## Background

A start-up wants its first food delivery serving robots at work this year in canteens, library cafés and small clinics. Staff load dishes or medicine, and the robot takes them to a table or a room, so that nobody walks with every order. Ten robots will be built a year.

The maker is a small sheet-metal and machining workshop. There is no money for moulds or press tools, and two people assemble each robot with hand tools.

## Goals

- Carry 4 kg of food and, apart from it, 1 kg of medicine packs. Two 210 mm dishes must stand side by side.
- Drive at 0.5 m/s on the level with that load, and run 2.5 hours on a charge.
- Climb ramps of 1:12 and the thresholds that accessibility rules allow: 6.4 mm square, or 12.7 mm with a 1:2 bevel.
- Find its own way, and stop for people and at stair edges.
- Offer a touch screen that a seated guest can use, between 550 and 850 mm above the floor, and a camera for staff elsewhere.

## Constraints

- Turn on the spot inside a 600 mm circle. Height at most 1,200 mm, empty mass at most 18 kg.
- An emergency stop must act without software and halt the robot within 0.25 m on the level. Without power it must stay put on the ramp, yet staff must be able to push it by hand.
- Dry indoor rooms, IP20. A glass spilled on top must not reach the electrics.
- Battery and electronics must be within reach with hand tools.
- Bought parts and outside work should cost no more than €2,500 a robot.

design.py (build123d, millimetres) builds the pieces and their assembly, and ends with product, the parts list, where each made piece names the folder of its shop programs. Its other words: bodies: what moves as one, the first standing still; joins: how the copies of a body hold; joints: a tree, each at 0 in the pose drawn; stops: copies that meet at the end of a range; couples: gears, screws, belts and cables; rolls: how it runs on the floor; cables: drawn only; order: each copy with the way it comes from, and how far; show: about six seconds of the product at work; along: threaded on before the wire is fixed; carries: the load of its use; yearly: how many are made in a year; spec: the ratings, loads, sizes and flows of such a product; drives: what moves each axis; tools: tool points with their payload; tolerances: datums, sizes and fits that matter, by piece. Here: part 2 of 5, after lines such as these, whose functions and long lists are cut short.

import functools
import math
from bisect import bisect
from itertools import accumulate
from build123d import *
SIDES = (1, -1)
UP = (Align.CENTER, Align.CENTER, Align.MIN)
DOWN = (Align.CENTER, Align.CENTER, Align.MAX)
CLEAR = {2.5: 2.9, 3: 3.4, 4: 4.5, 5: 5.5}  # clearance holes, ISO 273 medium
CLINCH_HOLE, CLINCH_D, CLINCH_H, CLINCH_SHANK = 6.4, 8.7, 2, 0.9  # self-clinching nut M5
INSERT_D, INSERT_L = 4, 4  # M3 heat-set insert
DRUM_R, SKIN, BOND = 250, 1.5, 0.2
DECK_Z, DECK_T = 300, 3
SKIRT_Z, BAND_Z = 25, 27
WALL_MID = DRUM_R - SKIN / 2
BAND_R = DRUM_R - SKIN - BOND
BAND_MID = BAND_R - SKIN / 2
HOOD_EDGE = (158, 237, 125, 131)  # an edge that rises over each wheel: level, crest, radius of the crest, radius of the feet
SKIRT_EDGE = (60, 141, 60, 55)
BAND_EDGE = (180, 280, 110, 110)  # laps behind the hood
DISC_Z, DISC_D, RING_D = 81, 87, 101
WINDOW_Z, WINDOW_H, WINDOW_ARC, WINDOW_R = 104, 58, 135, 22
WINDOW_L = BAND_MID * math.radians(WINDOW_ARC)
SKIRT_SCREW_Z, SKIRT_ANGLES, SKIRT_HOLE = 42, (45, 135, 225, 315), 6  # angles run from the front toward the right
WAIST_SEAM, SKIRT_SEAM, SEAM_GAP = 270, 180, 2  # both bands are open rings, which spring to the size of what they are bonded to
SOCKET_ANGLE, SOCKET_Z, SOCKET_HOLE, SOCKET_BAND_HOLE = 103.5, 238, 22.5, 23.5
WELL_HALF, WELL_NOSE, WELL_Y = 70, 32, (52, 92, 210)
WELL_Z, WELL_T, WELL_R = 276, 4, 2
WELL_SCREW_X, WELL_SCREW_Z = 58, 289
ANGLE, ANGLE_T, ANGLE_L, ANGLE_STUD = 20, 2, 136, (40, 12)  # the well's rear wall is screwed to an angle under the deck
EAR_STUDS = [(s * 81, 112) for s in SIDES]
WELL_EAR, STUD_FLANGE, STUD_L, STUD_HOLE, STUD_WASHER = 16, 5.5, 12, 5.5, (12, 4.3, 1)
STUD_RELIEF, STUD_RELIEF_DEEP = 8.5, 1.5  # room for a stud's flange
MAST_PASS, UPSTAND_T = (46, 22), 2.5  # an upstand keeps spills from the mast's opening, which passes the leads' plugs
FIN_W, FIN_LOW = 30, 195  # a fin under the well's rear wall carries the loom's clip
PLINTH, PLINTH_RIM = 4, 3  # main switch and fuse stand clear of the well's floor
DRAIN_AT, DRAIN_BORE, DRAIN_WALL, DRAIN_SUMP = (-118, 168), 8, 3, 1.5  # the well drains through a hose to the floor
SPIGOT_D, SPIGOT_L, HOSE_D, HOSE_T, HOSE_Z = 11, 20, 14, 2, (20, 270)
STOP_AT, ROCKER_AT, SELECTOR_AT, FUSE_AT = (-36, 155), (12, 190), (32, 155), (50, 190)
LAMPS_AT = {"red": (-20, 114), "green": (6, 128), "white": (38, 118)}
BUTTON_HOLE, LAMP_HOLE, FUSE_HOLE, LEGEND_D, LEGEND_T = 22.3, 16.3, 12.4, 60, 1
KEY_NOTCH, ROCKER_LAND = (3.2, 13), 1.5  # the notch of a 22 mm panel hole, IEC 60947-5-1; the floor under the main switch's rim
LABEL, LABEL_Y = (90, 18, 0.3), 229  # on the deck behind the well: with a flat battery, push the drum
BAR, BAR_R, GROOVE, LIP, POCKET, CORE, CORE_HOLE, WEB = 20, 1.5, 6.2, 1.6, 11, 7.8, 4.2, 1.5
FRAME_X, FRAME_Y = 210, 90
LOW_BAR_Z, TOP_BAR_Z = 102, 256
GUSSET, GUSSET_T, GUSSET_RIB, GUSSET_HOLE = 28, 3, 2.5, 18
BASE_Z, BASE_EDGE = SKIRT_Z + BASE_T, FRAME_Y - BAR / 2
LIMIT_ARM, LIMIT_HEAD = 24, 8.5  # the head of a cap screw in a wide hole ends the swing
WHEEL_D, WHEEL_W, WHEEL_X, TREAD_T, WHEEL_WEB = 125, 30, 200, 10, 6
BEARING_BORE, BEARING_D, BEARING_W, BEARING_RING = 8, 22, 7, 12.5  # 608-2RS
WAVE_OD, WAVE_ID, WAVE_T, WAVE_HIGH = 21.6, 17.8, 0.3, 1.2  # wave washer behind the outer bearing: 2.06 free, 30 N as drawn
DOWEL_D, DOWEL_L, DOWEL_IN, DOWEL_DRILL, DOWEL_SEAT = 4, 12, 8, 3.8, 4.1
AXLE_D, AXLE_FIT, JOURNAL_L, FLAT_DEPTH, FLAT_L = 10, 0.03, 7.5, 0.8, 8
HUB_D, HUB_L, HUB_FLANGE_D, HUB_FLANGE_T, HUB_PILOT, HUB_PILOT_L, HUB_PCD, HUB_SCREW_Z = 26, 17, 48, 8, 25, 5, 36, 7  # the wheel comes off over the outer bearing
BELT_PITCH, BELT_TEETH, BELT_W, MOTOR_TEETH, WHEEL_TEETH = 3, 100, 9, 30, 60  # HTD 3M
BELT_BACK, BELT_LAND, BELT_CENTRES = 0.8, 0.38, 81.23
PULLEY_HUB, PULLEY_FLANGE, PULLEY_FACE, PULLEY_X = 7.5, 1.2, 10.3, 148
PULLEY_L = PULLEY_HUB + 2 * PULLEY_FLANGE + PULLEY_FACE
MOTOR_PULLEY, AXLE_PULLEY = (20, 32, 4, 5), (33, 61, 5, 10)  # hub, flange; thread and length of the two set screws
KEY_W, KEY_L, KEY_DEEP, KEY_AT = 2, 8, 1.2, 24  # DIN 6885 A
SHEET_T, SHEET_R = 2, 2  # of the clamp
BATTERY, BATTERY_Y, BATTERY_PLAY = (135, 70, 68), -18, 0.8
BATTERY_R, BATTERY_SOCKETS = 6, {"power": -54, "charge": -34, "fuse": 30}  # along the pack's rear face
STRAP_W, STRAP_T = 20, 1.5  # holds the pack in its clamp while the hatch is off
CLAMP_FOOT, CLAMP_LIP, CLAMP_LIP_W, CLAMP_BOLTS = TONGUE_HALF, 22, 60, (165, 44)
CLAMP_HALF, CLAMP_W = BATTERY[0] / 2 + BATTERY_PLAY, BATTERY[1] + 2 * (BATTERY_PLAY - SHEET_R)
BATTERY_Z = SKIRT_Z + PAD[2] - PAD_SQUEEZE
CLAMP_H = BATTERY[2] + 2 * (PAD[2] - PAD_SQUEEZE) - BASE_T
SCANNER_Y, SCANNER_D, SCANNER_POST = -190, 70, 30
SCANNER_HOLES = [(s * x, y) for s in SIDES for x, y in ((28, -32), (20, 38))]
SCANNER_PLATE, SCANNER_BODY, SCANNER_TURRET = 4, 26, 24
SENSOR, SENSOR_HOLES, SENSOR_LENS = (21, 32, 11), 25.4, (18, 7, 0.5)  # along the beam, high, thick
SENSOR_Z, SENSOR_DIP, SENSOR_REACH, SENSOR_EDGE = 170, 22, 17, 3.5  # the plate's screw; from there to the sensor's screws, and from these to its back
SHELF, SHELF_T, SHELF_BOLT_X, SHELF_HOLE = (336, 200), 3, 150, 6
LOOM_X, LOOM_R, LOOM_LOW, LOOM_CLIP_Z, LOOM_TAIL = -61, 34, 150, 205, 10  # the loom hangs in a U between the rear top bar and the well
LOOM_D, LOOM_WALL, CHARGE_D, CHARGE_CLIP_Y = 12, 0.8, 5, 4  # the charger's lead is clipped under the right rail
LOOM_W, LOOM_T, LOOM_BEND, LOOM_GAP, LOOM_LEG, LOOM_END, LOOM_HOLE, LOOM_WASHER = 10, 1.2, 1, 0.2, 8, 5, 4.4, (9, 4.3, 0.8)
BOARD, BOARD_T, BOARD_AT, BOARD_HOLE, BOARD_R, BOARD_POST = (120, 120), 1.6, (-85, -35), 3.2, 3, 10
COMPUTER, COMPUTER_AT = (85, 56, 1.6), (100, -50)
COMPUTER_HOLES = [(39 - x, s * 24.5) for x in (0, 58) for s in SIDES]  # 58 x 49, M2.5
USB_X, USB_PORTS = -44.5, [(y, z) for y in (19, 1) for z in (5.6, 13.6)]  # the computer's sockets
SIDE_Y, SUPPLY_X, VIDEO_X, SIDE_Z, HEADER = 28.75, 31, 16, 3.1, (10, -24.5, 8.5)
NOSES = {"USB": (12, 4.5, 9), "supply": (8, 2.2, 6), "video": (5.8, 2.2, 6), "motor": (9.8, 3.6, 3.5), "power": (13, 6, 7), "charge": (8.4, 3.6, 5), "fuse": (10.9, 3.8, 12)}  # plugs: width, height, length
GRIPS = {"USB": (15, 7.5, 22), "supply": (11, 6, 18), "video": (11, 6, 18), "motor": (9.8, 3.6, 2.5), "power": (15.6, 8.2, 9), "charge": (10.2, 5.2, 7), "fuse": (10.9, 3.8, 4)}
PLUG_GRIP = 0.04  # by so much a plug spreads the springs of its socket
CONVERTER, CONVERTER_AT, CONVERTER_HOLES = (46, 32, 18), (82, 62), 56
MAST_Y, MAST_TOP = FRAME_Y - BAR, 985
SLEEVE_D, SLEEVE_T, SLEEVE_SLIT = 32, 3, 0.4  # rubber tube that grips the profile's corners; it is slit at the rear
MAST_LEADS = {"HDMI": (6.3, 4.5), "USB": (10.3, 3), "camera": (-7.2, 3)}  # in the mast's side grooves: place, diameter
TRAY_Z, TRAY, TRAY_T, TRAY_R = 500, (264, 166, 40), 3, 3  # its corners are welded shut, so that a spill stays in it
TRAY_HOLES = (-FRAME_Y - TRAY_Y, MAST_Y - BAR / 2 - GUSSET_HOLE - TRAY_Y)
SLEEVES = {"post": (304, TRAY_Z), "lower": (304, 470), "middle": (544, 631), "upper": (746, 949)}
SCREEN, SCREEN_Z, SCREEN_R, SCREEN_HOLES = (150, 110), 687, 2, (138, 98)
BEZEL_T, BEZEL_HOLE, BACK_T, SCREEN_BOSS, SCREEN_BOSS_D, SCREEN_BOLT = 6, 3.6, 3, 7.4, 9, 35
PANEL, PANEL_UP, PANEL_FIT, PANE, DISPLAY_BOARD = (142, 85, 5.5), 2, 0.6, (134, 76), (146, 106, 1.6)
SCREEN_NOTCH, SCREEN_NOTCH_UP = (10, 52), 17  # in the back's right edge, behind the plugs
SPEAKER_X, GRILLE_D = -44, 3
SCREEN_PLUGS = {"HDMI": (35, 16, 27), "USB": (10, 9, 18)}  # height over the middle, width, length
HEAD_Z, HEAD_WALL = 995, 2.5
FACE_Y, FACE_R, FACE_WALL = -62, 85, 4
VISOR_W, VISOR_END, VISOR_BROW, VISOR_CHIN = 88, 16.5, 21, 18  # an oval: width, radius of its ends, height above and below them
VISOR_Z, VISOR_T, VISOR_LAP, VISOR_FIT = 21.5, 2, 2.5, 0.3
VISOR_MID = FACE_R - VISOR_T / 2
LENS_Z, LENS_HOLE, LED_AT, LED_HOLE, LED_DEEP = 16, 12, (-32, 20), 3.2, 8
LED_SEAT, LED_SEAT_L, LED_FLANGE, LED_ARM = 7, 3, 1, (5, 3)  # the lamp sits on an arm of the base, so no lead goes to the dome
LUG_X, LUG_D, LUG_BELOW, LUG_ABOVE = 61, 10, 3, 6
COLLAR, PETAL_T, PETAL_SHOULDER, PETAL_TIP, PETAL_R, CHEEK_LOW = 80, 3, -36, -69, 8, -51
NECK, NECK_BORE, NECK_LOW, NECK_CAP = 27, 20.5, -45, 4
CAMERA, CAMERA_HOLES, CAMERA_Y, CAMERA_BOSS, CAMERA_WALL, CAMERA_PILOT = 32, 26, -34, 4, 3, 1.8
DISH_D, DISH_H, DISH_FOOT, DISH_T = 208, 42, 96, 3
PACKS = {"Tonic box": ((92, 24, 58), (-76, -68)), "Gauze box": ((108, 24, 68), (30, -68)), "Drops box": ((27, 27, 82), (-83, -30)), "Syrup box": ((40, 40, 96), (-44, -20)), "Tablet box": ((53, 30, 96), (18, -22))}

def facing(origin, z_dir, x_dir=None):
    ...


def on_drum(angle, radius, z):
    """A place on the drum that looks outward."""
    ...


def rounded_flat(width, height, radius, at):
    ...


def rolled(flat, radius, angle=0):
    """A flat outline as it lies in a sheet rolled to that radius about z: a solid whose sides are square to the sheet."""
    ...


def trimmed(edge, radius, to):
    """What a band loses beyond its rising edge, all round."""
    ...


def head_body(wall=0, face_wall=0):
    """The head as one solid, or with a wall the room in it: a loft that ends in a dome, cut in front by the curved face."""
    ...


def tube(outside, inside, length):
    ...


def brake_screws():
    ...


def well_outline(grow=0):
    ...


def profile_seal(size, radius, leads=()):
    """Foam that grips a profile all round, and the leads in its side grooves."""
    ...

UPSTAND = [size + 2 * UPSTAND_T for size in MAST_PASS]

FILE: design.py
def make_mast_seal():
    return profile_seal(UPSTAND, WELL_R + UPSTAND_T, MAST_LEADS.values())


def make_hood_wall():
    level = HOOD_EDGE[0]
    with BuildPart() as wall:
        with BuildSketch(Plane.XY.offset(DECK_Z - DECK_T)):
            Circle(DRUM_R)
            Circle(DRUM_R - SKIN, mode=Mode.SUBTRACT)
        extrude(amount=level - 5 - DECK_Z + DECK_T)
        for waste in trimmed(HOOD_EDGE, WALL_MID, level - 10):
            add(waste, mode=Mode.SUBTRACT)
        with Locations(on_drum(SOCKET_ANGLE, DRUM_R, SOCKET_Z)):
            Hole(SOCKET_HOLE / 2, 4 * SKIN)
    return wall.part


def make_waist_band():
    crest = BAND_EDGE[1]
    window = rounded_flat(WINDOW_L, WINDOW_H, WINDOW_R, (0, WINDOW_Z + WINDOW_H / 2))
    with BuildPart() as band:
        with BuildSketch(Plane.XY.offset(BAND_Z)):
            Circle(BAND_R)
            Circle(BAND_R - SKIN, mode=Mode.SUBTRACT)
        extrude(amount=crest + 5 - BAND_Z)
        for waste in (*trimmed(BAND_EDGE, BAND_MID, crest + 10), rolled(window, BAND_MID), rolled(window, BAND_MID, 180)):
            add(waste, mode=Mode.SUBTRACT)
        with Locations(*[on_drum(a, BAND_R, SKIRT_SCREW_Z) for a in SKIRT_ANGLES]):
            Hole(SKIRT_HOLE / 2, 4 * SKIN)
        with Locations(on_drum(SOCKET_ANGLE, BAND_R, SOCKET_Z)):
            Hole(SOCKET_BAND_HOLE / 2, 4 * SKIN)
        with Locations(on_drum(WAIST_SEAM, BAND_MID, 0)):
            Box(2 * DECK_Z, SEAM_GAP, 4 * SKIN, mode=Mode.SUBTRACT)
    return band.part


def make_skirt_band():
    crest = SKIRT_EDGE[1]
    ring = rounded_flat(RING_D, RING_D, RING_D / 2, (0, DISC_Z))
    with BuildPart() as band:
        with BuildSketch(Plane.XY.offset(SKIRT_Z)):
            Circle(DRUM_R)
            Circle(DRUM_R - SKIN, mode=Mode.SUBTRACT)
        extrude(amount=crest + 5 - SKIRT_Z)
        for waste in (*trimmed(SKIRT_EDGE, WALL_MID, crest + 10), *(rolled(ring, WALL_MID, s * 90) for s in SIDES)):
            add(waste, mode=Mode.SUBTRACT)
        with Locations(*[on_drum(a, DRUM_R, SKIRT_SCREW_Z) for a in SKIRT_ANGLES]):
            Hole(SKIRT_HOLE / 2, 4 * SKIN)
        with Locations(on_drum(SKIRT_SEAM, WALL_MID, 0)):
            Box(2 * DECK_Z, SEAM_GAP, 4 * SKIN, mode=Mode.SUBTRACT)
    return band.part


def make_side_disc():
    with BuildPart() as disc:
        with BuildSketch():
            Circle(DRUM_R)
            Circle(DRUM_R - SKIN, mode=Mode.SUBTRACT)
        extrude(amount=DISC_D, both=True)
        add(rolled(rounded_flat(DISC_D, DISC_D, DISC_D / 2, (0, 0)), WALL_MID), mode=Mode.INTERSECT)
    return disc.part


def gutter_plan(width, start):
    """From so far left of the middle to the drain."""
    x, y = DRAIN_AT
    with BuildSketch() as plan:
        with Locations(((x - start) / 2, y)):
            SlotCenterToCenter(-x - start, width)
    return plan.sketch


def clip_reach(d):
    """From the cable in a P-clip to its screw."""
    return d / 2 + LOOM_LEG


def make_switch_well():
    deep, fuse_plinth = DECK_Z - DECK_T - WELL_Z, FUSE_HOLE + 2 * (PLINTH_RIM + 1)
    with BuildPart() as well:
        extrude(well_outline(WELL_T).moved(Pos(0, 0, -WELL_T)), amount=deep + WELL_T, dir=(0, 0, 1))
        with BuildSketch(Plane.XY.offset(deep)):  # ears for the studs under the deck
            for x, y in EAR_STUDS:
                with Locations((x - math.copysign(WELL_EAR / 2, x), y)):
                    SlotCenterToCenter(WELL_EAR, WELL_EAR)
        extrude(amount=-WELL_T)
        with Locations(*at(EAR_STUDS, deep)):
            CounterBoreHole(STUD_HOLE / 2, STUD_RELIEF / 2 - 0.5, STUD_RELIEF_DEEP, WELL_T)
        extrude(gutter_plan(DRAIN_BORE + 2 * DRAIN_WALL, WELL_HALF).moved(Pos(0, 0, -WELL_T)), amount=WELL_T + DRAIN_BORE + DRAIN_WALL - DRAIN_SUMP, dir=(0, 0, 1))
        extrude(well_outline(), amount=deep, dir=(0, 0, 1), mode=Mode.SUBTRACT)
        extrude(gutter_plan(DRAIN_BORE, WELL_HALF - 1).moved(Pos(0, 0, -DRAIN_SUMP)), amount=DRAIN_BORE, dir=(0, 0, 1), mode=Mode.SUBTRACT)
        with Locations((*DRAIN_AT, 0)):  # the spigot for the hose
            with Locations((0, 0, -WELL_T)):
                Cylinder(SPIGOT_D / 2, SPIGOT_L, align=DOWN)
            chamfer(well.edges().sort_by(Axis.Z)[0], 0.5)
            Cylinder(DRAIN_BORE / 2, WELL_T + SPIGOT_L, align=DOWN, mode=Mode.SUBTRACT)
        with BuildSketch():
            with Locations((0, MAST_Y)):
                RectangleRounded(*UPSTAND, WELL_R + UPSTAND_T)
        extrude(amount=DECK_Z - WELL_Z)
        with BuildSketch():
            with Locations(ROCKER_AT):
                RectangleRounded(ROCKER_L + 2 * PLINTH_RIM, ROCKER_W + 2 * PLINTH_RIM, WELL_R)
            with Locations(FUSE_AT):
                Circle(fuse_plinth / 2)
        extrude(amount=PLINTH)
        with BuildSketch(Plane.XY.offset(-WELL_T)):
            with Locations((0, MAST_Y)):
                RectangleRounded(*MAST_PASS, WELL_R)
            with Locations(ROCKER_AT):
                Rectangle(ROCKER_CUT_L, ROCKER_CUT_W)
            with Locations(SELECTOR_AT):
                Rectangle(*KEY_NOTCH, align=(Align.CENTER, Align.MIN))
            for places, d in (([STOP_AT, SELECTOR_AT], BUTTON_HOLE), (LAMPS_AT.values(), LAMP_HOLE), ([FUSE_AT], FUSE_HOLE)):
                with Locations(*places):
                    Circle(d / 2)
        extrude(amount=WELL_T + DECK_Z - WELL_Z, mode=Mode.SUBTRACT)
        with Locations((*ROCKER_AT, PLINTH - ROCKER_LAND)):  # room for its catches
            Box(ROCKER_CUT_L + 4, ROCKER_CUT_W, WELL_T + PLINTH, align=DOWN, mode=Mode.SUBTRACT)
        with Locations(*[facing((s * WELL_SCREW_X, WELL_Y[2], WELL_SCREW_Z - WELL_Z), (0, -1, 0)) for s in SIDES]):
            Hole(CLEAR[4] / 2, WELL_T)
        with Locations((-WELL_HALF + WELL_R, WELL_Y[2], -WELL_T)):
            Box(FIN_W, WELL_T, WELL_Z - WELL_T - FIN_LOW, align=(Align.MIN, Align.MIN, Align.MAX))
        with Locations(facing((LOOM_X + clip_reach(LOOM_D), WELL_Y[2], LOOM_CLIP_Z - WELL_Z), (0, -1, 0))):
            Hole(CLEAR[4] / 2, WELL_T)
    return well.part


def make_well_angle():
    """Its corner lies on the z axis; the leg along x bears on the well, the leg along y on the deck."""
    with BuildPart() as angle:
        with BuildSketch():
            Polygon((0, 0), (ANGLE, 0), (ANGLE, ANGLE_T), (ANGLE_T, ANGLE_T), (ANGLE_T, ANGLE), (0, ANGLE), align=None)
        extrude(amount=ANGLE_L / 2, both=True)
        with Locations(*[facing((DECK_Z - DECK_T - WELL_SCREW_Z, 0, s * WELL_SCREW_X), (0, -1, 0)) for s in SIDES]):
            Hole(CLEAR[4] / 2, ANGLE_T)
        with Locations(*[facing((0, ANGLE_STUD[1], s * ANGLE_STUD[0]), (-1, 0, 0)) for s in SIDES]):
            CounterSinkHole(STUD_HOLE / 2, STUD_RELIEF / 2, ANGLE_T, 90)
    return angle.part


def make_drain_hose():
    return tube(HOSE_D, HOSE_D - 2 * HOSE_T, HOSE_Z[1] - HOSE_Z[0])


# Tray, sleeves and screen


def tray_body(inset):
    """The tray as a solid block, or with its sheet as the inset the room in it."""
    w, d, h = TRAY
    with BuildPart() as body:
        with Locations((0, 0, inset)):
            Box(w - 2 * inset, d - 2 * inset, h - inset, align=UP)
        fillet(body.edges().group_by(Axis.Z)[0], TRAY_R + TRAY_T - inset)
    return body.part


def make_tray():
    """Bent from one sheet; the edges that meet at its corners are TIG-welded over their whole height."""
    with BuildPart() as tray:
        add(tray_body(0))
        add(tray_body(TRAY_T), mode=Mode.SUBTRACT)
        with Locations(*[(0, y) for y in TRAY_HOLES]):
            Hole(SHELF_HOLE / 2)
    return tray.part


def sleeve(name):
    low, high = SLEEVES[name]
    with BuildPart() as slit:
        with BuildSketch():
            Circle(SLEEVE_D / 2)
            Circle(SLEEVE_D / 2 - SLEEVE_T, mode=Mode.SUBTRACT)
            Rectangle(SLEEVE_SLIT, SLEEVE_D, align=(Align.CENTER, Align.MIN), mode=Mode.SUBTRACT)
        extrude(amount=high - low)
    return slit.part


def make_post_sleeve():
    return sleeve("post")


def make_lower_sleeve():
    return sleeve("lower")


def make_middle_sleeve():
    return sleeve("middle")


def make_upper_sleeve():
    return sleeve("upper")


def make_screen_bezel():
    with BuildPart() as bezel:
        with BuildSketch():
            RectangleRounded(*SCREEN, SCREEN_R)
        extrude(amount=BEZEL_T)
        chamfer(bezel.edges().group_by(Axis.Z)[-1], 0.5)
        with Locations((0, PANEL_UP)):
            Box(PANEL[0] + PANEL_FIT, PANEL[1] + PANEL_FIT, BEZEL_T, align=UP, mode=Mode.SUBTRACT)
        with Locations((0, 0, BEZEL_T)), GridLocations(*SCREEN_HOLES, 2, 2):
            CounterBoreHole(BEZEL_HOLE / 2, 3.2, 1.5)
    return bezel.part


def make_screen_back():
    with BuildPart() as back:
        with BuildSketch():
            RectangleRounded(*SCREEN, SCREEN_R)
            with Locations((SCREEN[0] / 2, SCREEN_NOTCH_UP)):
                RectangleRounded(2 * SCREEN_NOTCH[0], SCREEN_NOTCH[1], SCREEN_R, mode=Mode.SUBTRACT)
        extrude(amount=BACK_T)
        with Locations((0, 0, BACK_T)):
            with GridLocations(*SCREEN_HOLES, 2, 2):
                Cylinder(SCREEN_BOSS_D / 2, SCREEN_BOSS, align=UP)
                Cylinder(INSERT_D / 2, SCREEN_BOSS, align=UP, mode=Mode.SUBTRACT)
            with Locations((SPEAKER_X, 0)):  # the speaker's seat
                Cylinder(SPEAKER_D / 2 + 2, 2, align=UP)
                Cylinder(SPEAKER_D / 2 + 0.2, 2, align=UP, mode=Mode.SUBTRACT)
        with BuildSketch():
            with GridLocations(0, 2 * SCREEN_BOLT, 1, 2):
                Circle(CLEAR[5] / 2)
            with Locations((SPEAKER_X, 0)):
                Circle(GRILLE_D / 2)
                for radius, count in ((6, 6), (12, 12)):
                    with PolarLocations(radius, count):
                        Circle(GRILLE_D / 2)
        extrude(amount=BACK_T, mode=Mode.SUBTRACT)
    return back.part


# Head


def visor_flat(grow=0):
    """Arcs that run into each other, grown all round."""
    centre, radius = VISOR_W / 2 - VISOR_END, VISOR_END + grow
    leans = [2 * math.atan((high - VISOR_END) / centre) for high in (VISOR_BROW, VISOR_CHIN)]
    (a, top), (b, low) = ((centre + radius * math.sin(lean), VISOR_Z + s * radius * math.cos(lean)) for lean, s in zip(leans, SIDES))
    with BuildSketch() as flat:
        with BuildLine():
            ThreePointArc((a, top), (0, VISOR_Z + VISOR_BROW + grow), (-a, top))
            ThreePointArc((b, low), (0, VISOR_Z - VISOR_CHIN - grow), (-b, low))
            for s in SIDES:
                RadiusArc((s * a, top), (s * (centre + radius), VISOR_Z), s * radius)
                RadiusArc((s * (centre + radius), VISOR_Z), (s * b, low), s * radius)
        make_face()
    return flat.sketch


def on_face(grow):
    """The visor's outline on the curved face."""
    return rolled(visor_flat(grow), VISOR_MID).translate((0, FACE_Y + FACE_R, 0))


def on_visor(u, z, radius=FACE_R):
    return Pos(0, FACE_Y + FACE_R) * on_drum(math.degrees(u / VISOR_MID), radius, z)


def lugs():
    with BuildSketch() as plan:
        with GridLocations(2 * LUG_X - 6, 0, 2, 1):
            SlotCenterToCenter(6, LUG_D)
    return plan.sketch


def make_head_dome():
    with BuildPart() as rebate:
        add(on_face(VISOR_FIT))
        with Locations((0, FACE_Y + FACE_R)):
            Cylinder(FACE_R - VISOR_T - BOND, 200, rotation=(0, 0, 90), mode=Mode.SUBTRACT)
    with BuildPart() as dome:
        add(head_body())
        add(head_body(HEAD_WALL, FACE_WALL), mode=Mode.SUBTRACT)
        Box(200, 200, 100, align=DOWN, mode=Mode.SUBTRACT)
        add(rebate.part, mode=Mode.SUBTRACT)
        add(on_face(-VISOR_LAP), mode=Mode.SUBTRACT)
        extrude(lugs(), amount=LUG_ABOVE, dir=(0, 0, 1))
        with GridLocations(2 * LUG_X, 0, 2, 1):
            Cylinder(INSERT_D / 2, INSERT_L + 0.7, align=UP, mode=Mode.SUBTRACT)
    return dome.part


def make_head_base():
    half, floor, wall_y = COLLAR / 2, MAST_TOP - HEAD_Z, CAMERA_Y + CAMERA_BOSS
    with BuildSketch() as petal:
        Polygon((half, -1), (-half, -1), (-half, PETAL_SHOULDER), (0, PETAL_TIP), (half, PETAL_SHOULDER), align=None)
        fillet(petal.vertices().sort_by(Axis.Y)[0], PETAL_R)
    with BuildSketch() as cheek:
        with BuildLine():
            Polyline((half, PETAL_SHOULDER), (half, -1), (-half, -1), (-half, PETAL_SHOULDER))
            ThreePointArc((-half, PETAL_SHOULDER), (0, CHEEK_LOW), (half, PETAL_SHOULDER))
        make_face()
    with BuildPart() as collar:  # pointed petals front and rear, round cheeks at the sides
        for outline, planes in ((petal, (Plane.XZ, Plane.XZ.rotated((0, 0, 180)))), (cheek, (Plane.YZ, Plane.YZ.rotated((0, 0, 180))))):
            for plane in planes:
                extrude(plane.offset(half) * outline.sketch, amount=PETAL_T, dir=-plane.z_dir)
    with BuildPart() as base:
        add(head_body())
        add(collar.part)
        add(head_body(HEAD_WALL, FACE_WALL), mode=Mode.SUBTRACT)
        Box(200, 200, 100, align=UP, mode=Mode.SUBTRACT)
        extrude(lugs(), amount=LUG_BELOW, dir=(0, 0, -1))
        with Locations((0, 0, NECK_LOW)):  # the socket for the mast
            Box(NECK, NECK, floor + NECK_CAP - NECK_LOW, align=UP)
            Box(NECK_BORE, NECK_BORE, floor - NECK_LOW, align=UP, mode=Mode.SUBTRACT)
        with Locations((0, wall_y + CAMERA_WALL / 2, floor - 2)):  # the wall that carries the camera
            Box(CAMERA + 4, CAMERA_WALL, LENS_Z + CAMERA / 2 - floor + 2, align=UP)
        with Locations(facing((0, CAMERA_Y, LENS_Z), (0, -1, 0), (1, 0, 0))):
            with GridLocations(CAMERA_HOLES, CAMERA_HOLES, 2, 2):
                Cylinder(3, CAMERA_BOSS, align=DOWN)
                Cylinder(CAMERA_PILOT / 2, CAMERA_BOSS + CAMERA_WALL, align=DOWN, mode=Mode.SUBTRACT)
            Cylinder(6, CAMERA_BOSS + CAMERA_WALL, align=DOWN, mode=Mode.SUBTRACT)  # for its plug
        seat = on_visor(*LED_AT, FACE_R - LED_DEEP + LED_FLANGE + LED_SEAT_L / 2)
        tip, root = Vector(seat.position.X, seat.position.Y), Vector(-CAMERA / 2 - 1, wall_y + CAMERA_WALL / 2)
        with BuildSketch(Plane.XY.offset(LED_AT[1] - LED_SEAT / 2 + 1)):  # the lamp's arm and seat
            SlotArc(Edge.make_line(root, tip), LED_ARM[0])
        extrude(amount=-LED_ARM[1])
        with Locations(seat):
            Cylinder(LED_SEAT / 2, LED_SEAT_L)
            Cylinder(LED_HOLE / 2, LED_SEAT_L, mode=Mode.SUBTRACT)
        with Locations((0, 0, floor)):
            Cylinder(CLEAR[5] / 2, NECK_CAP, align=UP, mode=Mode.SUBTRACT)
            with Locations((-7.5, 0)):  # the camera's cable comes up from the mast's groove
                Box(5.5, 8, NECK_CAP, align=UP, mode=Mode.SUBTRACT)
        with GridLocations(2 * LUG_X, 0, 2, 1):
            Cylinder(CLEAR[3] / 2, LUG_BELOW, align=DOWN, mode=Mode.SUBTRACT)
    return base.part


def make_visor():
    with BuildPart() as visor:
        with BuildSketch():
            with Locations((0, FACE_Y + FACE_R)):
                Circle(FACE_R)
                Circle(FACE_R - VISOR_T, mode=Mode.SUBTRACT)
        extrude(amount=VISOR_Z + 2 * VISOR_BROW)
        add(on_face(0), mode=Mode.INTERSECT)
        for place, d in (((0, LENS_Z), LENS_HOLE), (LED_AT, LED_HOLE)):
            with Locations(on_visor(*place)):
                Hole(d / 2, 2 * VISOR_T)
    return visor.part


# Standard parts


@functools.cache
def button_screw(d, length):
    """ISO 7380."""
    head, high, key = {2.5: (4.7, 1.4, 1.5), 3: (5.7, 1.65, 2), 4: (7.6, 2.2, 2.5), 5: (9.5, 2.75, 3)}[d]
    with BuildPart() as screw:
        with BuildSketch(Plane.XZ):
            with BuildLine():
                Polyline((0.2 * head, high), (0, high), (0, -length), (0.38 * d, -length), (d / 2, 0.12 * d - length), (d / 2, 0), (head / 2, 0), (head / 2, 0.15 * high))
                ThreePointArc((head / 2, 0.15 * high), (0.38 * head, 0.68 * high), (0.2 * head, high))
            make_face()
        revolve(axis=Axis.Z)
        with BuildSketch(Plane.XY.offset(high)):
            RegularPolygon(key / 2, 6, major_radius=False)
        extrude(amount=-0.6 * high, mode=Mode.SUBTRACT)
    return screw.part


@functools.cache
def set_screw(d, length):
    """ISO 4026."""
    with BuildPart() as screw:
        Cylinder(d / 2, length, align=DOWN)
        chamfer(screw.edges().sort_by(Axis.Z)[0], 0.12 * d)
        with BuildSketch():
            RegularPolygon(d / 4, 6, major_radius=False)
        extrude(amount=-0.39 * length, mode=Mode.SUBTRACT)
    return screw.part


def make_camera_screw():
    """Tapping screw 2.2 x 6.5."""
    with BuildPart() as screw:
        with BuildSketch(Plane.XZ):
            Polygon((0, -6.5), (0.2, -6.5), (1.1, -4.74), (1.1, 0), (2.1, 0), (2.1, 1.06), (1.4, 1.83), (0, 1.83), align=None)
        revolve(axis=Axis.Z)
    return screw.part


@functools.cache
def lock_nut(d):
    """ISO 10511."""
    flats, high, whole = {3: (5.5, 2.4, 4), 4: (7, 3.2, 5), 5: (8, 4.7, 6.2), 6: (10, 5.2, 7)}[d]
    with BuildPart() as nut:
        with BuildSketch():
            RegularPolygon(flats / 2, 6, major_radius=False)
        extrude(amount=high)
        with Locations((0, 0, high)):
            Cone(0.47 * flats, 0.4 * flats, whole - high, align=UP)
        Hole(d / 2)
    return nut.part


def make_clinch_nut():
    with BuildPart() as nut:
        Cylinder(CLINCH_D / 2, CLINCH_H, align=UP)
        Cylinder(CLINCH_HOLE / 2, CLINCH_SHANK, align=DOWN)
        Hole(5 / 2)
    return nut.part


@functools.cache
def p_clip(d):
    """Nylon P-clip: the cable runs along y, the screw is at +x."""
    loop, bend, end = d / 2 + LOOM_T / 2, LOOM_BEND + LOOM_T / 2, clip_reach(d) + LOOM_END
    centre, upper = loop + LOOM_T / 2, 1.5 * LOOM_T + LOOM_GAP
    fall = math.asin((centre - upper - bend) / (loop + bend))
    knee, degrees = (loop + bend) * math.cos(fall), math.degrees(fall)
    with BuildPart() as clip:
        with BuildLine(Plane.XZ) as path:
            Line((end, LOOM_T / 2), (0, LOOM_T / 2))
            CenterArc((0, centre), loop, -90, -270 - degrees)
            CenterArc((knee, upper + bend), bend, 180 - degrees, 90 + degrees)
            Line((knee, upper), (end, upper))
        with BuildSketch(Plane((end, 0, LOOM_T / 2), (0, 1, 0), (-1, 0, 0))):
            Rectangle(LOOM_W, LOOM_T)
        sweep(path=path.line)
        with Locations((end - LOOM_END, 0)):
            Hole(LOOM_HOLE / 2)
        fillet(clip.edges().filter_by(Axis.Z).group_by(Axis.X)[-1], 0.4 * LOOM_W)
    return clip.part


@functools.cache
def standoff(d, length):
    with BuildPart() as post:
        with BuildSketch():
            RegularPolygon({2.5: 5, 3: 5.5, 4: 7}[d] / 2, 6, major_radius=False)
            Circle(d / 2, mode=Mode.SUBTRACT)
        extrude(amount=length)
    return post.part


def make_insert():
    with BuildPart() as insert:
        Cylinder(INSERT_D / 2, INSERT_L, align=DOWN)
        Hole(3 / 2)
    return insert.part


def make_dowel():
    with BuildPart() as dowel:
        Cylinder(DOWEL_D / 2, DOWEL_L, align=UP)
        chamfer(dowel.edges().filter_by(GeomType.CIRCLE), 0.4)
    return dowel.part


@functools.cache
def cap_screw(d, length):
    """ISO 4762."""
    head, key = {3: (5.5, 2.5), 5: (LIMIT_HEAD, 4)}[d]
    with BuildPart() as screw:
        Cylinder(head / 2, d, align=UP)
        Cylinder(d / 2, length, align=DOWN)
        ends = screw.edges().filter_by(GeomType.CIRCLE).sort_by(Axis.Z)
        chamfer([ends[0], ends[-1]], 0.1 * d)
        with BuildSketch(Plane.XY.offset(d)):
            RegularPolygon(key / 2, 6, major_radius=False)
        extrude(amount=-0.55 * d, mode=Mode.SUBTRACT)
    return screw.part


def make_wave_washer():
    wave, turns = (WAVE_HIGH - WAVE_T) / 2, [math.radians(10 * k) for k in range(36)]
    rims = [Edge.make_spline([(d / 2 * math.cos(a), d / 2 * math.sin(a), wave + wave * math.cos(3 * a)) for a in turns], periodic=True) for d in (WAVE_ID, WAVE_OD)]
    with BuildPart() as washer:
        extrude(Face.make_surface_from_curves(*rims), amount=WAVE_T, dir=(0, 0, 1))
    return washer.part


def make_brake_key():
    with BuildPart() as key:
        with BuildSketch():
            SlotOverall(KEY_L, KEY_W)
        extrude(amount=KEY_W)
    return key.part


def make_floor_sensor():
    """The middle between its screws lies on the z axis; it looks along x."""
    long, _, thick = SENSOR
    with BuildPart() as sensor:
        with Locations((long / 2 - SENSOR_EDGE, 0)):
            Box(*SENSOR, align=UP)
        fillet(sensor.edges().filter_by(Axis.Z), 1)
        with Locations(facing((long - SENSOR_EDGE, 0, thick / 2), (1, 0, 0), (0, 1, 0))):
            Box(*SENSOR_LENS, align=DOWN, mode=Mode.SUBTRACT)
        with GridLocations(0, SENSOR_HOLES, 1, 2):
            Hole(3.2 / 2)
    return sensor.part


def loom_path():
    """The loom's middle line: back from the clip under the top bar, down, and up again to the clip on the well."""
    rise = LOOM_D / 2 + LOOM_T
    high, back = TOP_BAR_Z - BAR / 2 - rise, WELL_Y[2] - rise
    turn = back - 2 * LOOM_R
    with BuildLine(Plane.YZ.offset(LOOM_X)) as path:
        FilletPolyline((FRAME_Y - LOOM_TAIL, high), (turn, high), (turn, LOOM_LOW + LOOM_R), radius=LOOM_R)
        ThreePointArc((turn, LOOM_LOW + LOOM_R), (turn + LOOM_R, LOOM_LOW), (back, LOOM_LOW + LOOM_R))
        Line((back, LOOM_LOW + LOOM_R), (back, LOOM_CLIP_Z + LOOM_TAIL))
    return path.wire()


def make_loom_sleeve():
    path = loom_path()
    with BuildPart() as braid:
        with BuildSketch(Plane(path @ 0, z_dir=path % 0)):
            Circle(LOOM_D / 2)
            Circle(LOOM_D / 2 - LOOM_WALL, mode=Mode.SUBTRACT)
        sweep(path=path)
    return braid.part


def make_battery_strap():
    """Round the clamp's top and lips, and under the pack; its buckle is left off."""
    lip, top = CLAMP_W / 2 + SHEET_R + SHEET_T, BASE_Z + CLAMP_H + SHEET_T - BATTERY_Z
    half = [(BATTERY[1] / 2, 0), (lip, top - CLAMP_LIP), (lip, top)]
    with BuildPart() as strap:
        for grow, mode in ((STRAP_T, Mode.ADD), (0, Mode.SUBTRACT)):
            with BuildSketch(Plane.YZ) as loop:
                Polygon(*half, *[(-y, z) for y, z in half[::-1]], align=None)
                fillet(loop.vertices().group_by(Axis.Y)[0], BATTERY_R)
                fillet(loop.vertices().group_by(Axis.Y)[-1], SHEET_R + SHEET_T)
                if grow:
                    offset(amount=grow, kind=Kind.INTERSECTION)
            extrude(amount=STRAP_W / 2, both=True, mode=mode)
    return strap.part


def make_weld_stud():
    with BuildPart() as stud:
        Cylinder(4 / 2, STUD_L, align=UP)
        Cylinder(STUD_FLANGE / 2, 1, align=UP)
    return stud.part


def bearing_rings(outside, between, width):
    with BuildPart() as inner:
        Cylinder(between / 2, width, align=UP)
        with Locations((0, 0, width / 2)):
            Torus(between / 2, width / 7)
        Hole(BEARING_BORE / 2)
    with BuildPart() as outer:
        Cylinder(outside / 2, width, align=UP)
        chamfer(outer.edges().filter_by(GeomType.CIRCLE), 0.3)
        Hole(between / 2 + 0.1)
        with Locations((0, 0, width / 2)):
            Torus(between / 2, width / 7 + 0.03, mode=Mode.SUBTRACT)
    return inner.part, outer.part


def make_gusset():
    """Its legs lie along x and z, their backs on the two profiles."""
    with BuildPart() as gusset:
        with BuildSketch(Plane.XZ):
            Polygon((0, 0), (GUSSET, 0), (GUSSET, GUSSET_T), (GUSSET_T, GUSSET), (0, GUSSET), align=None)
        extrude(amount=BAR / 2, both=True)
        with Locations((GUSSET_T, 0, GUSSET_T)):
            Box(GUSSET, BAR - 2 * GUSSET_RIB, GUSSET, align=(Align.MIN, Align.CENTER, Align.MIN), mode=Mode.SUBTRACT)
        with Locations((GUSSET_HOLE, 0, 0), facing((0, 0, GUSSET_HOLE), (1, 0, 0))):
            Hole(CLEAR[5] / 2, GUSSET_T)
    return gusset.part


PULLEY_SCREWS = [facing((0, 0, PULLEY_HUB / 2), way) for way in ((1, 0, 0), (0, 1, 0))]  # the first bears on the shaft's flat


def pulley(teeth, bore, hub, flange, screw):
    """HTD 3M pulley: its hub's end lies on z = 0."""
    tip = teeth * BELT_PITCH / (2 * math.pi) - BELT_LAND
    with BuildPart() as wheel:
        Cylinder(hub / 2, PULLEY_HUB, align=UP)
        with Locations((0, 0, PULLEY_HUB), (0, 0, PULLEY_L - PULLEY_FLANGE)):
            Cylinder(flange / 2, PULLEY_FLANGE, align=UP)
        with BuildSketch(Plane.XY.offset(PULLEY_HUB + PULLEY_FLANGE)):
            Circle(tip)
            with PolarLocations(tip - 0.3, teeth):  # plain round grooves
                Circle(0.98, mode=Mode.SUBTRACT)
        extrude(amount=PULLEY_FACE)
        Hole(bore / 2)
        with Locations(*PULLEY_SCREWS):
            Cylinder(screw / 2, hub, align=UP, mode=Mode.SUBTRACT)
    return wheel.part


def make_motor_pulley():
    return pulley(MOTOR_TEETH, MOTOR_SHAFT, *MOTOR_PULLEY[:3])


def make_axle_pulley():
    return pulley(WHEEL_TEETH, AXLE_D, *AXLE_PULLEY[:3])


def make_belt():
    """The axle's pulley turns about the origin, the motor's about x = BELT_CENTRES."""
    big, small = (n * BELT_PITCH / (2 * math.pi) for n in (WHEEL_TEETH, MOTOR_TEETH))
    lean = math.asin((big - small) / BELT_CENTRES)
    with BuildPart() as belt:  # its teeth are left off
        for grow, mode in ((BELT_BACK, Mode.ADD), (-BELT_LAND, Mode.SUBTRACT)):
            (a, b), (c, d) = ((x + (r + grow) * math.sin(lean), (r + grow) * math.cos(lean)) for x, r in ((0, big), (BELT_CENTRES, small)))
            with BuildSketch():
                with BuildLine():
                    Line((a, b), (c, d))
                    ThreePointArc((c, d), (BELT_CENTRES + small + grow, 0), (c, -d))
                    Line((c, -d), (a, -b))
                    ThreePointArc((a, -b), (-big - grow, 0), (a, b))
                make_face()
            extrude(amount=BELT_W / 2, both=True, mode=mode)
    return belt.part

def make_tyre():
    with BuildPart() as tyre:
        Cylinder(WHEEL_D / 2, WHEEL_W)
        fillet(tyre.edges().filter_by(GeomType.CIRCLE), 5)
        Hole(WHEEL_D / 2 - TREAD_T)
    return tyre.part


def make_wheel_centre():
    rim = WHEEL_D / 2 - TREAD_T
    with BuildPart() as centre:
        Cylinder(rim, WHEEL_W)
        with Locations((0, 0, WHEEL_WEB / 2), facing((0, 0, -WHEEL_WEB / 2), (0, 0, -1))):
            Cylinder(rim - 5, WHEEL_W, align=UP, mode=Mode.SUBTRACT)
        Hole(HUB_PILOT / 2)
        with PolarLocations(HUB_PCD / 2, 4, 45):
            Hole(CLEAR[4] / 2)
        with PolarLocations(36, 8):
            Hole(7)
    return centre.part


def battery_ports():
    return {name: facing((x, BATTERY[1] / 2, BATTERY[2] / 2), (0, 1, 0), (1, 0, 0)) for name, x in BATTERY_SOCKETS.items()}


def make_battery():
    with BuildPart() as pack:
        Box(*BATTERY, align=UP)
        fillet(pack.edges().filter_by(Axis.X), BATTERY_R)
        for name, place in battery_ports().items():
            with Locations(place):
                Box(*NOSES[name], align=DOWN, mode=Mode.SUBTRACT)
    return pack.part


def make_scanner_base():
    with BuildPart() as base:
        with BuildSketch() as plate:
            Polygon((-33, -37), (33, -37), (45, 0), (24, 43), (12, 64), (-12, 64), (-24, 43), (-45, 0), align=None)
            fillet(plate.vertices(), 5)
            with Locations(*SCANNER_HOLES):
                Circle(CLEAR[3] / 2, mode=Mode.SUBTRACT)
        extrude(amount=SCANNER_PLATE)
        Cylinder(SCANNER_D / 2, SCANNER_BODY, align=UP)
        with PolarLocations(SCANNER_D / 2 + 2, 2):
            Box(12, 14, SCANNER_BODY - 6, align=UP)
        with Locations((0, -SCANNER_D / 2)):
            Box(14, 3, SCANNER_BODY - 8, align=UP)
        with Locations((0, 50)):  # its motor, and the pulley's cover
            Cylinder(12, 20, align=DOWN)
            Cylinder(11, SCANNER_BODY, align=UP)
        Box(36, 40, 12, align=DOWN)  # its board
        with Locations((0, 0, SCANNER_BODY)):
            Hole(10.1, 10)
    return base.part


def make_scanner_turret():
    with BuildPart() as turret:
        with Locations((0, 0, 0.5)):
            Cylinder(SCANNER_D / 2, SCANNER_TURRET, align=UP)
        fillet(turret.edges().sort_by(Axis.Z)[-1], 4)
        with Locations((0, 0, -10)):
            Cylinder(10, 11, align=UP)
        with Locations(*[facing((s * 13, -SCANNER_D / 2, 13), (0, -1, 0)) for s in SIDES]):  # laser and lens
            Hole(5, 8)
    return turret.part


def computer_ports():
    side = lambda x: [facing((x, SIDE_Y, SIDE_Z), (0, 1, 0), (1, 0, 0))]
    return {"USB": [facing((USB_X, y, z), (-1, 0, 0), (0, 1, 0)) for y, z in USB_PORTS], "supply": side(SUPPLY_X), "video": side(VIDEO_X)}


def make_computer():
    """Sockets: USB and network toward -x, supply and HDMI toward +y."""
    with BuildPart() as computer:
        with BuildSketch():
            RectangleRounded(*COMPUTER[:2], 3)
            with Locations(*COMPUTER_HOLES):
                Circle(2.7 / 2, mode=Mode.SUBTRACT)
        extrude(amount=COMPUTER[2])
        for x, y, size in ((-36, 19, (17, 14, 16)), (-36, 1, (17, 14, 16)), (-34, -18, (21, 16, 13.5)), (SUPPLY_X, 25, (9, 7.5, 3.2)), (VIDEO_X, 25, (7, 7.5, 3)), (3, 25, (7, 7.5, 3)), (*HEADER[:2], (50, 5, HEADER[2])), (13, -4, (15, 15, 9))):
            with Locations((x, y, COMPUTER[2])):
                Box(*size, align=UP)
        for name, places in computer_ports().items():
            with Locations(*places):
                Box(*NOSES[name], align=DOWN, mode=Mode.SUBTRACT)
    return computer.part


def straight_plug(name):
    """Its nose points to -z, its cable leaves toward +z."""
    wide, high, long = NOSES[name]
    with BuildPart() as plug:
        Box(*GRIPS[name], align=UP)
        if GRIPS[name][1] > NOSES[name][1]:
            fillet(plug.edges().filter_by(Axis.Z), 1.5)
        Box(wide + PLUG_GRIP, high + PLUG_GRIP, long, align=DOWN)
    return plug.part


def make_converter():
    with BuildPart() as converter:
        Box(*CONVERTER, align=UP)
        with Locations((0, 0, CONVERTER[2])), GridLocations(5, 0, 8, 1):
            Box(2.5, CONVERTER[1], 4, align=DOWN, mode=Mode.SUBTRACT)
        with BuildSketch():
            SlotCenterToCenter(CONVERTER_HOLES, 10)
            with GridLocations(CONVERTER_HOLES, 0, 2, 1):
                Circle(CLEAR[3] / 2, mode=Mode.SUBTRACT)
        extrude(amount=2)
    return converter.part


def make_legend_plate():
    return tube(LEGEND_D, BUTTON_HOLE, LEGEND_T)


def make_push_label():
    with BuildPart() as label:
        Box(*LABEL, align=UP)
    return label.part


def make_fuse_holder():
    with BuildPart() as holder:
        Cylinder(8, 3, align=UP)
        Cylinder(6, 10, align=UP)
        Cylinder(6, 34, align=DOWN)
        with Locations(*[(0, s * 3.5, -34) for s in SIDES]):
            Box(4.8, 0.8, 7, align=DOWN)
    return holder.part


def panel_nut(flats, d, high):
    with BuildPart() as nut:
        with BuildSketch():
            RegularPolygon(flats / 2, 6, major_radius=False)
            Circle(d / 2, mode=Mode.SUBTRACT)
        extrude(amount=-high)
    return nut.part


def make_charging_socket():
    with BuildPart() as socket:
        Cylinder(37 / 2, 3, align=UP)
        Cylinder(15, 8, align=UP)  # its rubber cap
        fillet(socket.edges().sort_by(Axis.Z)[-1], 4)
        with Locations((18, 0, 3)):
            Box(8, 7, 2, align=UP)
        Cylinder(11, 16, align=DOWN)
    return socket.part


def make_display():
    """The board's front lies on z = 0; the sockets are on its back, at +x."""
    with BuildPart() as display:
        Box(*DISPLAY_BOARD, align=DOWN)
        with GridLocations(*SCREEN_HOLES, 2, 2):
            Hole(BEZEL_HOLE / 2)
        with Locations((0, PANEL_UP)):
            Box(*PANEL, align=UP)
        with Locations((0, PANEL_UP, PANEL[2])):
            Box(*PANE, 1, align=DOWN, mode=Mode.SUBTRACT)
        with Locations((30, -8, -DISPLAY_BOARD[2])):
            Box(40, 30, 2, align=DOWN)
        for high, wide, _ in SCREEN_PLUGS.values():
            with Locations((DISPLAY_BOARD[0] / 2 - 5, high, -DISPLAY_BOARD[2] - 3)):
                Box(10, wide - 1, 6)
                with Locations((1, 0)):
                    Box(8, wide - 3, 4, mode=Mode.SUBTRACT)
    return display.part


def make_display_pane():
    with BuildPart() as pane:
        Box(*PANE, 1, align=DOWN)
    return pane.part


def screen_plug(name):
    """An angled plug: its nose points to -x, its cable leaves toward -z."""
    _, wide, long = SCREEN_PLUGS[name]
    with BuildPart() as plug:
        with Locations((long / 2, 0)):
            Box(long, wide, 6)
        with Locations((long - 4, 0)):
            Box(8, wide, 14, align=DOWN)
        fillet(plug.edges().filter_by(Axis.Y), 1.5)
        with Locations((-3, 0)):
            Box(8, wide - 3 + PLUG_GRIP, 4 + PLUG_GRIP)
    return plug.part


def make_camera():
    """The board's back lies on z = 0, the lens looks to +z."""
    with BuildPart() as camera:
        Box(CAMERA, CAMERA, BOARD_T, align=UP)
        with GridLocations(CAMERA_HOLES, CAMERA_HOLES, 2, 2):
            Hole(1.2)
        Box(16, 16, 7, align=UP)
        Cylinder(7, 23, align=UP)
        with Locations((0, 0, 23)):
            Hole(4, 1)
        Box(8, 4, 3, align=DOWN)
    return camera.part


def make_head_lamp():
    with BuildPart() as led:
        Cylinder(1.5, 5.16, align=UP)
        fillet(led.edges().sort_by(Axis.Z)[-1], 1.4)
        Cylinder(1.9, LED_FLANGE, align=UP)
        with GridLocations(2.5, 0, 2, 1):
            Box(0.5, 0.5, 4, align=DOWN)
    return led.part


def make_dish():
    foot, rim = DISH_FOOT / 2, DISH_D / 2
    with BuildPart() as dish:
        with BuildSketch(Plane.XZ):
            with BuildLine():
                Polyline((foot, 3 + DISH_T), (0, 3 + DISH_T), (0, 3), (foot - DISH_T, 3), (foot - DISH_T, 0), (foot + 1, 0), (foot + 2, 3))
                ThreePointArc((foot + 2, 3), (foot + 21, 12), (rim - 22, 28))
                Polyline((rim - 22, 28), (rim, DISH_H - DISH_T), (rim, DISH_H), (rim - 3, DISH_H), (rim - 24, 30.5))
                ThreePointArc((rim - 24, 30.5), (foot + 19, 14.5), (foot, 3 + DISH_T))
            make_face()
        revolve(axis=Axis.Z)
    return dish.part


def pack(name):
    with BuildPart() as box:
        Box(*PACKS[name][0], align=UP)
    return box.part


def make_bottle():
    with BuildPart() as bottle:
        Cylinder(13, 72, align=UP)
        fillet(bottle.edges().sort_by(Axis.Z)[-1], 3.5)
        Cylinder(9, 97, align=UP)
    return bottle.part


# Planetary gear motor 36 mm with encoder

MOTOR_D = 36  # gearbox diameter
MOTOR_MOTOR = 35.8  # motor diameter
MOTOR_GEAR = 33  # gearbox length, longer with each stage
MOTOR_CAN = 57  # motor length behind it
MOTOR_ENC = 14  # encoder's length behind the motor, without its plug
MOTOR_TAB, MOTOR_TAB_AT = (0.5, 2.8, 6), (8, 7)  # the motor's own two terminals, which stand through the encoder's cap
MOTOR_SHAFT = 8  # shaft diameter
MOTOR_FLAT = 7  # shaft thickness at the flat
MOTOR_CUT = 15  # length of the flat
MOTOR_E = 20  # shaft length from the front face
MOTOR_BOSS = 22  # centring boss diameter
MOTOR_BH = 2.5  # centring boss height
MOTOR_PCD = 28  # bolt circle
MOTOR_N = 4  # tapped holes
MOTOR_MS = 3  # thread of the holes
MOTOR_DEEP = 7  # depth of the holes


def make_motor_gearbox():
    with BuildPart() as box:
        with Locations((0, 0, -MOTOR_GEAR / 2)):
            Cylinder(MOTOR_D / 2, MOTOR_GEAR)
        chamfer(box.edges(), 0.4)
        with BuildSketch(Plane.XY.offset(-MOTOR_DEEP - 1), Plane.XY.offset(2 - MOTOR_GEAR)):
            Circle(MOTOR_D / 2)
            Circle(MOTOR_D / 2 - 0.4, mode=Mode.SUBTRACT)
        extrude(amount=0.5, mode=Mode.SUBTRACT)  # joints of front cover, ring gear and motor flange
        with Locations((0, 0, MOTOR_BH / 2)):
            Cylinder(MOTOR_BOSS / 2, MOTOR_BH)
        with PolarLocations(MOTOR_PCD / 2, MOTOR_N, 45):
            Cylinder(MOTOR_MS / 2, 2 * MOTOR_DEEP, mode=Mode.SUBTRACT)
        Cylinder(MOTOR_SHAFT / 2 + 0.1, 2 * MOTOR_DEEP, mode=Mode.SUBTRACT)
    return box.part


def make_motor_motor():
    end = -MOTOR_GEAR - MOTOR_CAN
    with BuildPart() as motor:
        with Locations((0, 0, end + MOTOR_CAN / 2)):
            Cylinder(MOTOR_MOTOR / 2, MOTOR_CAN)
        fillet(motor.edges().group_by(Axis.Z)[0], MOTOR_MOTOR * 0.03)
        with Locations((0, 0, end + MOTOR_CAN * 0.45)):
            Cylinder(MOTOR_MOTOR / 2 + 0.08, MOTOR_CAN * 0.6)  # flux ring rolled round the can
        with Locations((0, 0, end - MOTOR_ENC / 2)):
            Cylinder(MOTOR_MOTOR * 0.45, MOTOR_ENC)  # encoder under its cap
        with Locations((0, -MOTOR_MOTOR * 0.2, end - MOTOR_ENC - 2)):
            Box(NOSES["motor"][0] + 2, 5, 5)  # the encoder's four-way socket
        with Locations((0, -MOTOR_MOTOR * 0.2, end - MOTOR_ENC - 3)):
            Box(*NOSES["motor"][:2], 4, mode=Mode.SUBTRACT)
        with Locations(*[(s * MOTOR_TAB_AT[0], MOTOR_TAB_AT[1], end - MOTOR_ENC) for s in SIDES]):
            Box(*MOTOR_TAB, align=DOWN)
    return motor.part


def make_motor_shaft():
    with BuildPart() as shaft:
        with Locations((0, 0, (MOTOR_E - MOTOR_DEEP) / 2)):
            Cylinder(MOTOR_SHAFT / 2, MOTOR_E + MOTOR_DEEP)
        chamfer(shaft.edges().group_by(Axis.Z)[-1], 0.4)
        with Locations((MOTOR_FLAT, 0, MOTOR_E - MOTOR_CUT / 2)):
            Box(MOTOR_SHAFT, MOTOR_SHAFT, MOTOR_CUT, mode=Mode.SUBTRACT)  # the flat
    return shaft.part


# Spring-applied brake 1 N m

BRAKE_OD = 56  # coil body's diameter
BRAKE_L = 29  # length from the mounting face
BRAKE_PCD = 48  # circle of the three mounting screws
BRAKE_HOLE = 3.2  # hole for a mounting screw
BRAKE_SLEEVE = 5.5  # diameter of the spacer sleeves round the screws
BRAKE_DISC = 5  # friction disc's thickness
BRAKE_ARMATURE = 3  # armature's thickness
BRAKE_GAP = 0.15  # air gap when braked
BRAKE_KH = 1  # keyway's depth in the hub
BRAKE_HUB = 14  # hub's outer diameter
BRAKE_HL = 10  # hub's length


def make_brake_body():
    low = BRAKE_DISC + BRAKE_ARMATURE + BRAKE_GAP
    with BuildPart() as body:
        with Locations((0, 0, low)):
            Cylinder(BRAKE_OD / 2, BRAKE_L - low, align=UP)
        chamfer(body.edges().group_by(Axis.Z)[-1], 0.5)
        with Locations((0, 0, BRAKE_L)):
            Cylinder(BRAKE_PCD * 0.36, 1.6, mode=Mode.SUBTRACT)  # shallow recess on the back
        with Locations(*brake_screws()):
            Cylinder(BRAKE_SLEEVE / 2, low, align=UP)
            Hole(BRAKE_HOLE / 2)
        Hole(BRAKE_HUB / 2 + 0.5)
    return body.part


def make_brake_armature():
    with BuildPart() as armature:
        with BuildSketch(Plane.XY.offset(BRAKE_DISC)):
            Circle(BRAKE_OD / 2 - 0.5)
            Circle(BRAKE_HUB / 2 + 0.5, mode=Mode.SUBTRACT)
            with Locations(*brake_screws()):  # it slides on the sleeves
                Circle(BRAKE_SLEEVE / 2 + 0.2, mode=Mode.SUBTRACT)
        extrude(amount=BRAKE_ARMATURE)
    return armature.part


def make_brake_rotor():
    with BuildPart() as rotor:
        Cylinder((BRAKE_PCD - BRAKE_SLEEVE) / 2 - 1, BRAKE_DISC, align=UP)
        Cylinder(BRAKE_HUB / 2, BRAKE_HL, align=UP)
        Hole(BEARING_BORE / 2)
        Box(KEY_W, BEARING_BORE / 2 + BRAKE_KH, BRAKE_HL, align=(Align.CENTER, Align.MIN, Align.MIN), mode=Mode.SUBTRACT)
    return rotor.part


# Shoulder screw 8 x 10, ISO 7379, and its flanged bush

PIVOT_D = 8  # shoulder diameter, h8
PIVOT_L = 10  # shoulder length
PIVOT_M = 6  # thread
PIVOT_B = 11  # thread length below the shoulder, neck included
PIVOT_NECK, PIVOT_NECKW = 4.58, 2.6  # neck between thread and shoulder
PIVOT_HEAD, PIVOT_K = 13, 5.5  # head
PIVOT_HEX, PIVOT_SOCKET = 4, 3.3  # hexagon socket
BUSH_OD = 10  # housing bore, H7
BUSH_L = 7.5  # length in all, flange included
BUSH_FLANGE, BUSH_T = 15, 1  # flange
BUSH_PLAY = 0.05  # of its bore, once pressed in


def make_pivot_screw():
    """The shoulder's end lies on z = 0."""
    with BuildPart() as screw:
        with Locations((0, 0, PIVOT_L)):
            Cylinder(PIVOT_HEAD / 2, PIVOT_K, align=UP)
        chamfer(screw.edges().group_by(Axis.Z)[-1], 0.5)
        with BuildSketch(Plane.XY.offset(PIVOT_L + PIVOT_K)):
            RegularPolygon(PIVOT_HEX / 2, 6, major_radius=False)
        extrude(amount=-PIVOT_SOCKET, mode=Mode.SUBTRACT)
        Cylinder(PIVOT_D / 2, PIVOT_L, align=UP)
        chamfer(screw.edges().group_by(Axis.Z)[0], 0.2)
        Cylinder(PIVOT_NECK / 2, PIVOT_NECKW, align=DOWN)
        with Locations((0, 0, -PIVOT_NECKW)):
            Cylinder(PIVOT_M / 2, PIVOT_B - PIVOT_NECKW, align=DOWN)
        chamfer(screw.edges().group_by(Axis.Z)[0], 0.6)
    return screw.part


def make_pivot_bush():
    """The seat of its flange lies on z = 0."""
    with BuildPart() as bush:
        Cylinder(BUSH_OD / 2, BUSH_L - BUSH_T, align=DOWN)
        chamfer(bush.edges().sort_by(Axis.Z)[0], 0.4)
        Cylinder(BUSH_FLANGE / 2, BUSH_T, align=UP)
        Hole((PIVOT_D + BUSH_PLAY) / 2)
    return bush.part


# Swivel castor 50 mm

CASTOR_D = 50  # wheel diameter
CASTOR_W = 20  # tread width
CASTOR_H = 70  # total height, floor to plate top
CASTOR_PL = 60  # plate length
CASTOR_PW = 60  # plate width
CASTOR_PT = 2  # plate thickness
CASTOR_HX = 48  # bolt holes apart, along the plate's length
CASTOR_HY = 48  # bolt holes apart, along its width
CASTOR_HOLE = 6.2  # bolt hole
CASTOR_OFF = 23  # axle behind the swivel axis
CASTOR_HUB = 25  # hub length, between the fork's legs
CASTOR_AXLE = 6  # axle bolt
CASTOR_T = 2  # fork sheet thickness
CASTOR_RACE = 40  # diameter of the swivel bearing
CASTOR_RH = 8  # height of the swivel bearing


def make_castor_plate():
    with BuildPart() as plate:
        with Locations((0, 0, -CASTOR_PT / 2)):
            Box(CASTOR_PL, CASTOR_PW, CASTOR_PT)
        fillet(plate.edges().filter_by(Axis.Z), 2.5 * CASTOR_PT)
        with GridLocations(CASTOR_HX, CASTOR_HY, 2, 2):
            Hole(CASTOR_HOLE / 2)
        with Locations((0, 0, -CASTOR_PT)):  # upper ball race
            Cone(0.36 * CASTOR_RACE, 0.46 * CASTOR_RACE, 0.45 * CASTOR_RH, rotation=(180, 0, 0), align=(Align.CENTER, Align.CENTER, Align.MIN))
        floor = CASTOR_PT + CASTOR_RH + CASTOR_T
        with Locations((0, 0, -floor / 2 - 0.2)):  # king pin, riveted under the fork
            Cylinder(CASTOR_AXLE / 2 + 1, floor + 0.4 - CASTOR_PT)
        with Locations((0, 0, -floor - 0.2)):
            Cone(0.8 * CASTOR_AXLE + 1, 0.6 * CASTOR_AXLE, 0.3 * CASTOR_AXLE, rotation=(180, 0, 0), align=(Align.CENTER, Align.CENTER, Align.MIN))
        Cylinder(0.8 * CASTOR_AXLE, CASTOR_PT, mode=Mode.SUBTRACT)  # the pin's head lies sunk in the plate
    return plate.part


def make_castor_fork():
    top, axle = -CASTOR_PT - CASTOR_RH, CASTOR_D / 2 - CASTOR_H
    with BuildPart() as fork:
        with BuildSketch(Plane.YZ):  # bent sheet: a crown and two legs
            with Locations((0, top - CASTOR_H)):
                RectangleRounded(CASTOR_HUB + 2 * CASTOR_T, 2 * CASTOR_H, 2.5 * CASTOR_T)
                RectangleRounded(CASTOR_HUB, 2 * CASTOR_H - 2 * CASTOR_T, 1.5 * CASTOR_T, mode=Mode.SUBTRACT)
        extrude(amount=2 * CASTOR_D, both=True)
        with BuildSketch(Plane.XZ):  # outline from the side
            with Locations((-CASTOR_OFF, axle)):
                Circle(1.3 * CASTOR_AXLE)
            with Locations((0, top - CASTOR_RH / 2)):
                Rectangle(CASTOR_RACE, CASTOR_RH)
            make_hull()
        extrude(amount=CASTOR_D, both=True, mode=Mode.INTERSECT)
        with Locations((0, 0, top)):  # lower ball race
            Cone(CASTOR_RACE / 2, 0.46 * CASTOR_RACE, 0.5 * CASTOR_RH, align=(Align.CENTER, Align.CENTER, Align.MIN))
        with Locations((0, 0, top)):
            Cylinder(CASTOR_AXLE / 2 + 1.1, 3 * CASTOR_RH, mode=Mode.SUBTRACT)
        with Locations(Location((-CASTOR_OFF, 0, axle), (90, 0, 0))):
            Cylinder(CASTOR_AXLE / 2, CASTOR_HUB + 2 * CASTOR_T + 1.6 * CASTOR_AXLE)
        for side in (-1, 1):  # bolt head and nut
            with BuildSketch(Plane((-CASTOR_OFF, side * (CASTOR_HUB / 2 + CASTOR_T), axle), (1, 0, 0), (0, side, 0))):
                RegularPolygon(0.8 * CASTOR_AXLE, 6, major_radius=False)
            extrude(amount=0.65 * CASTOR_AXLE)
    return fork.part
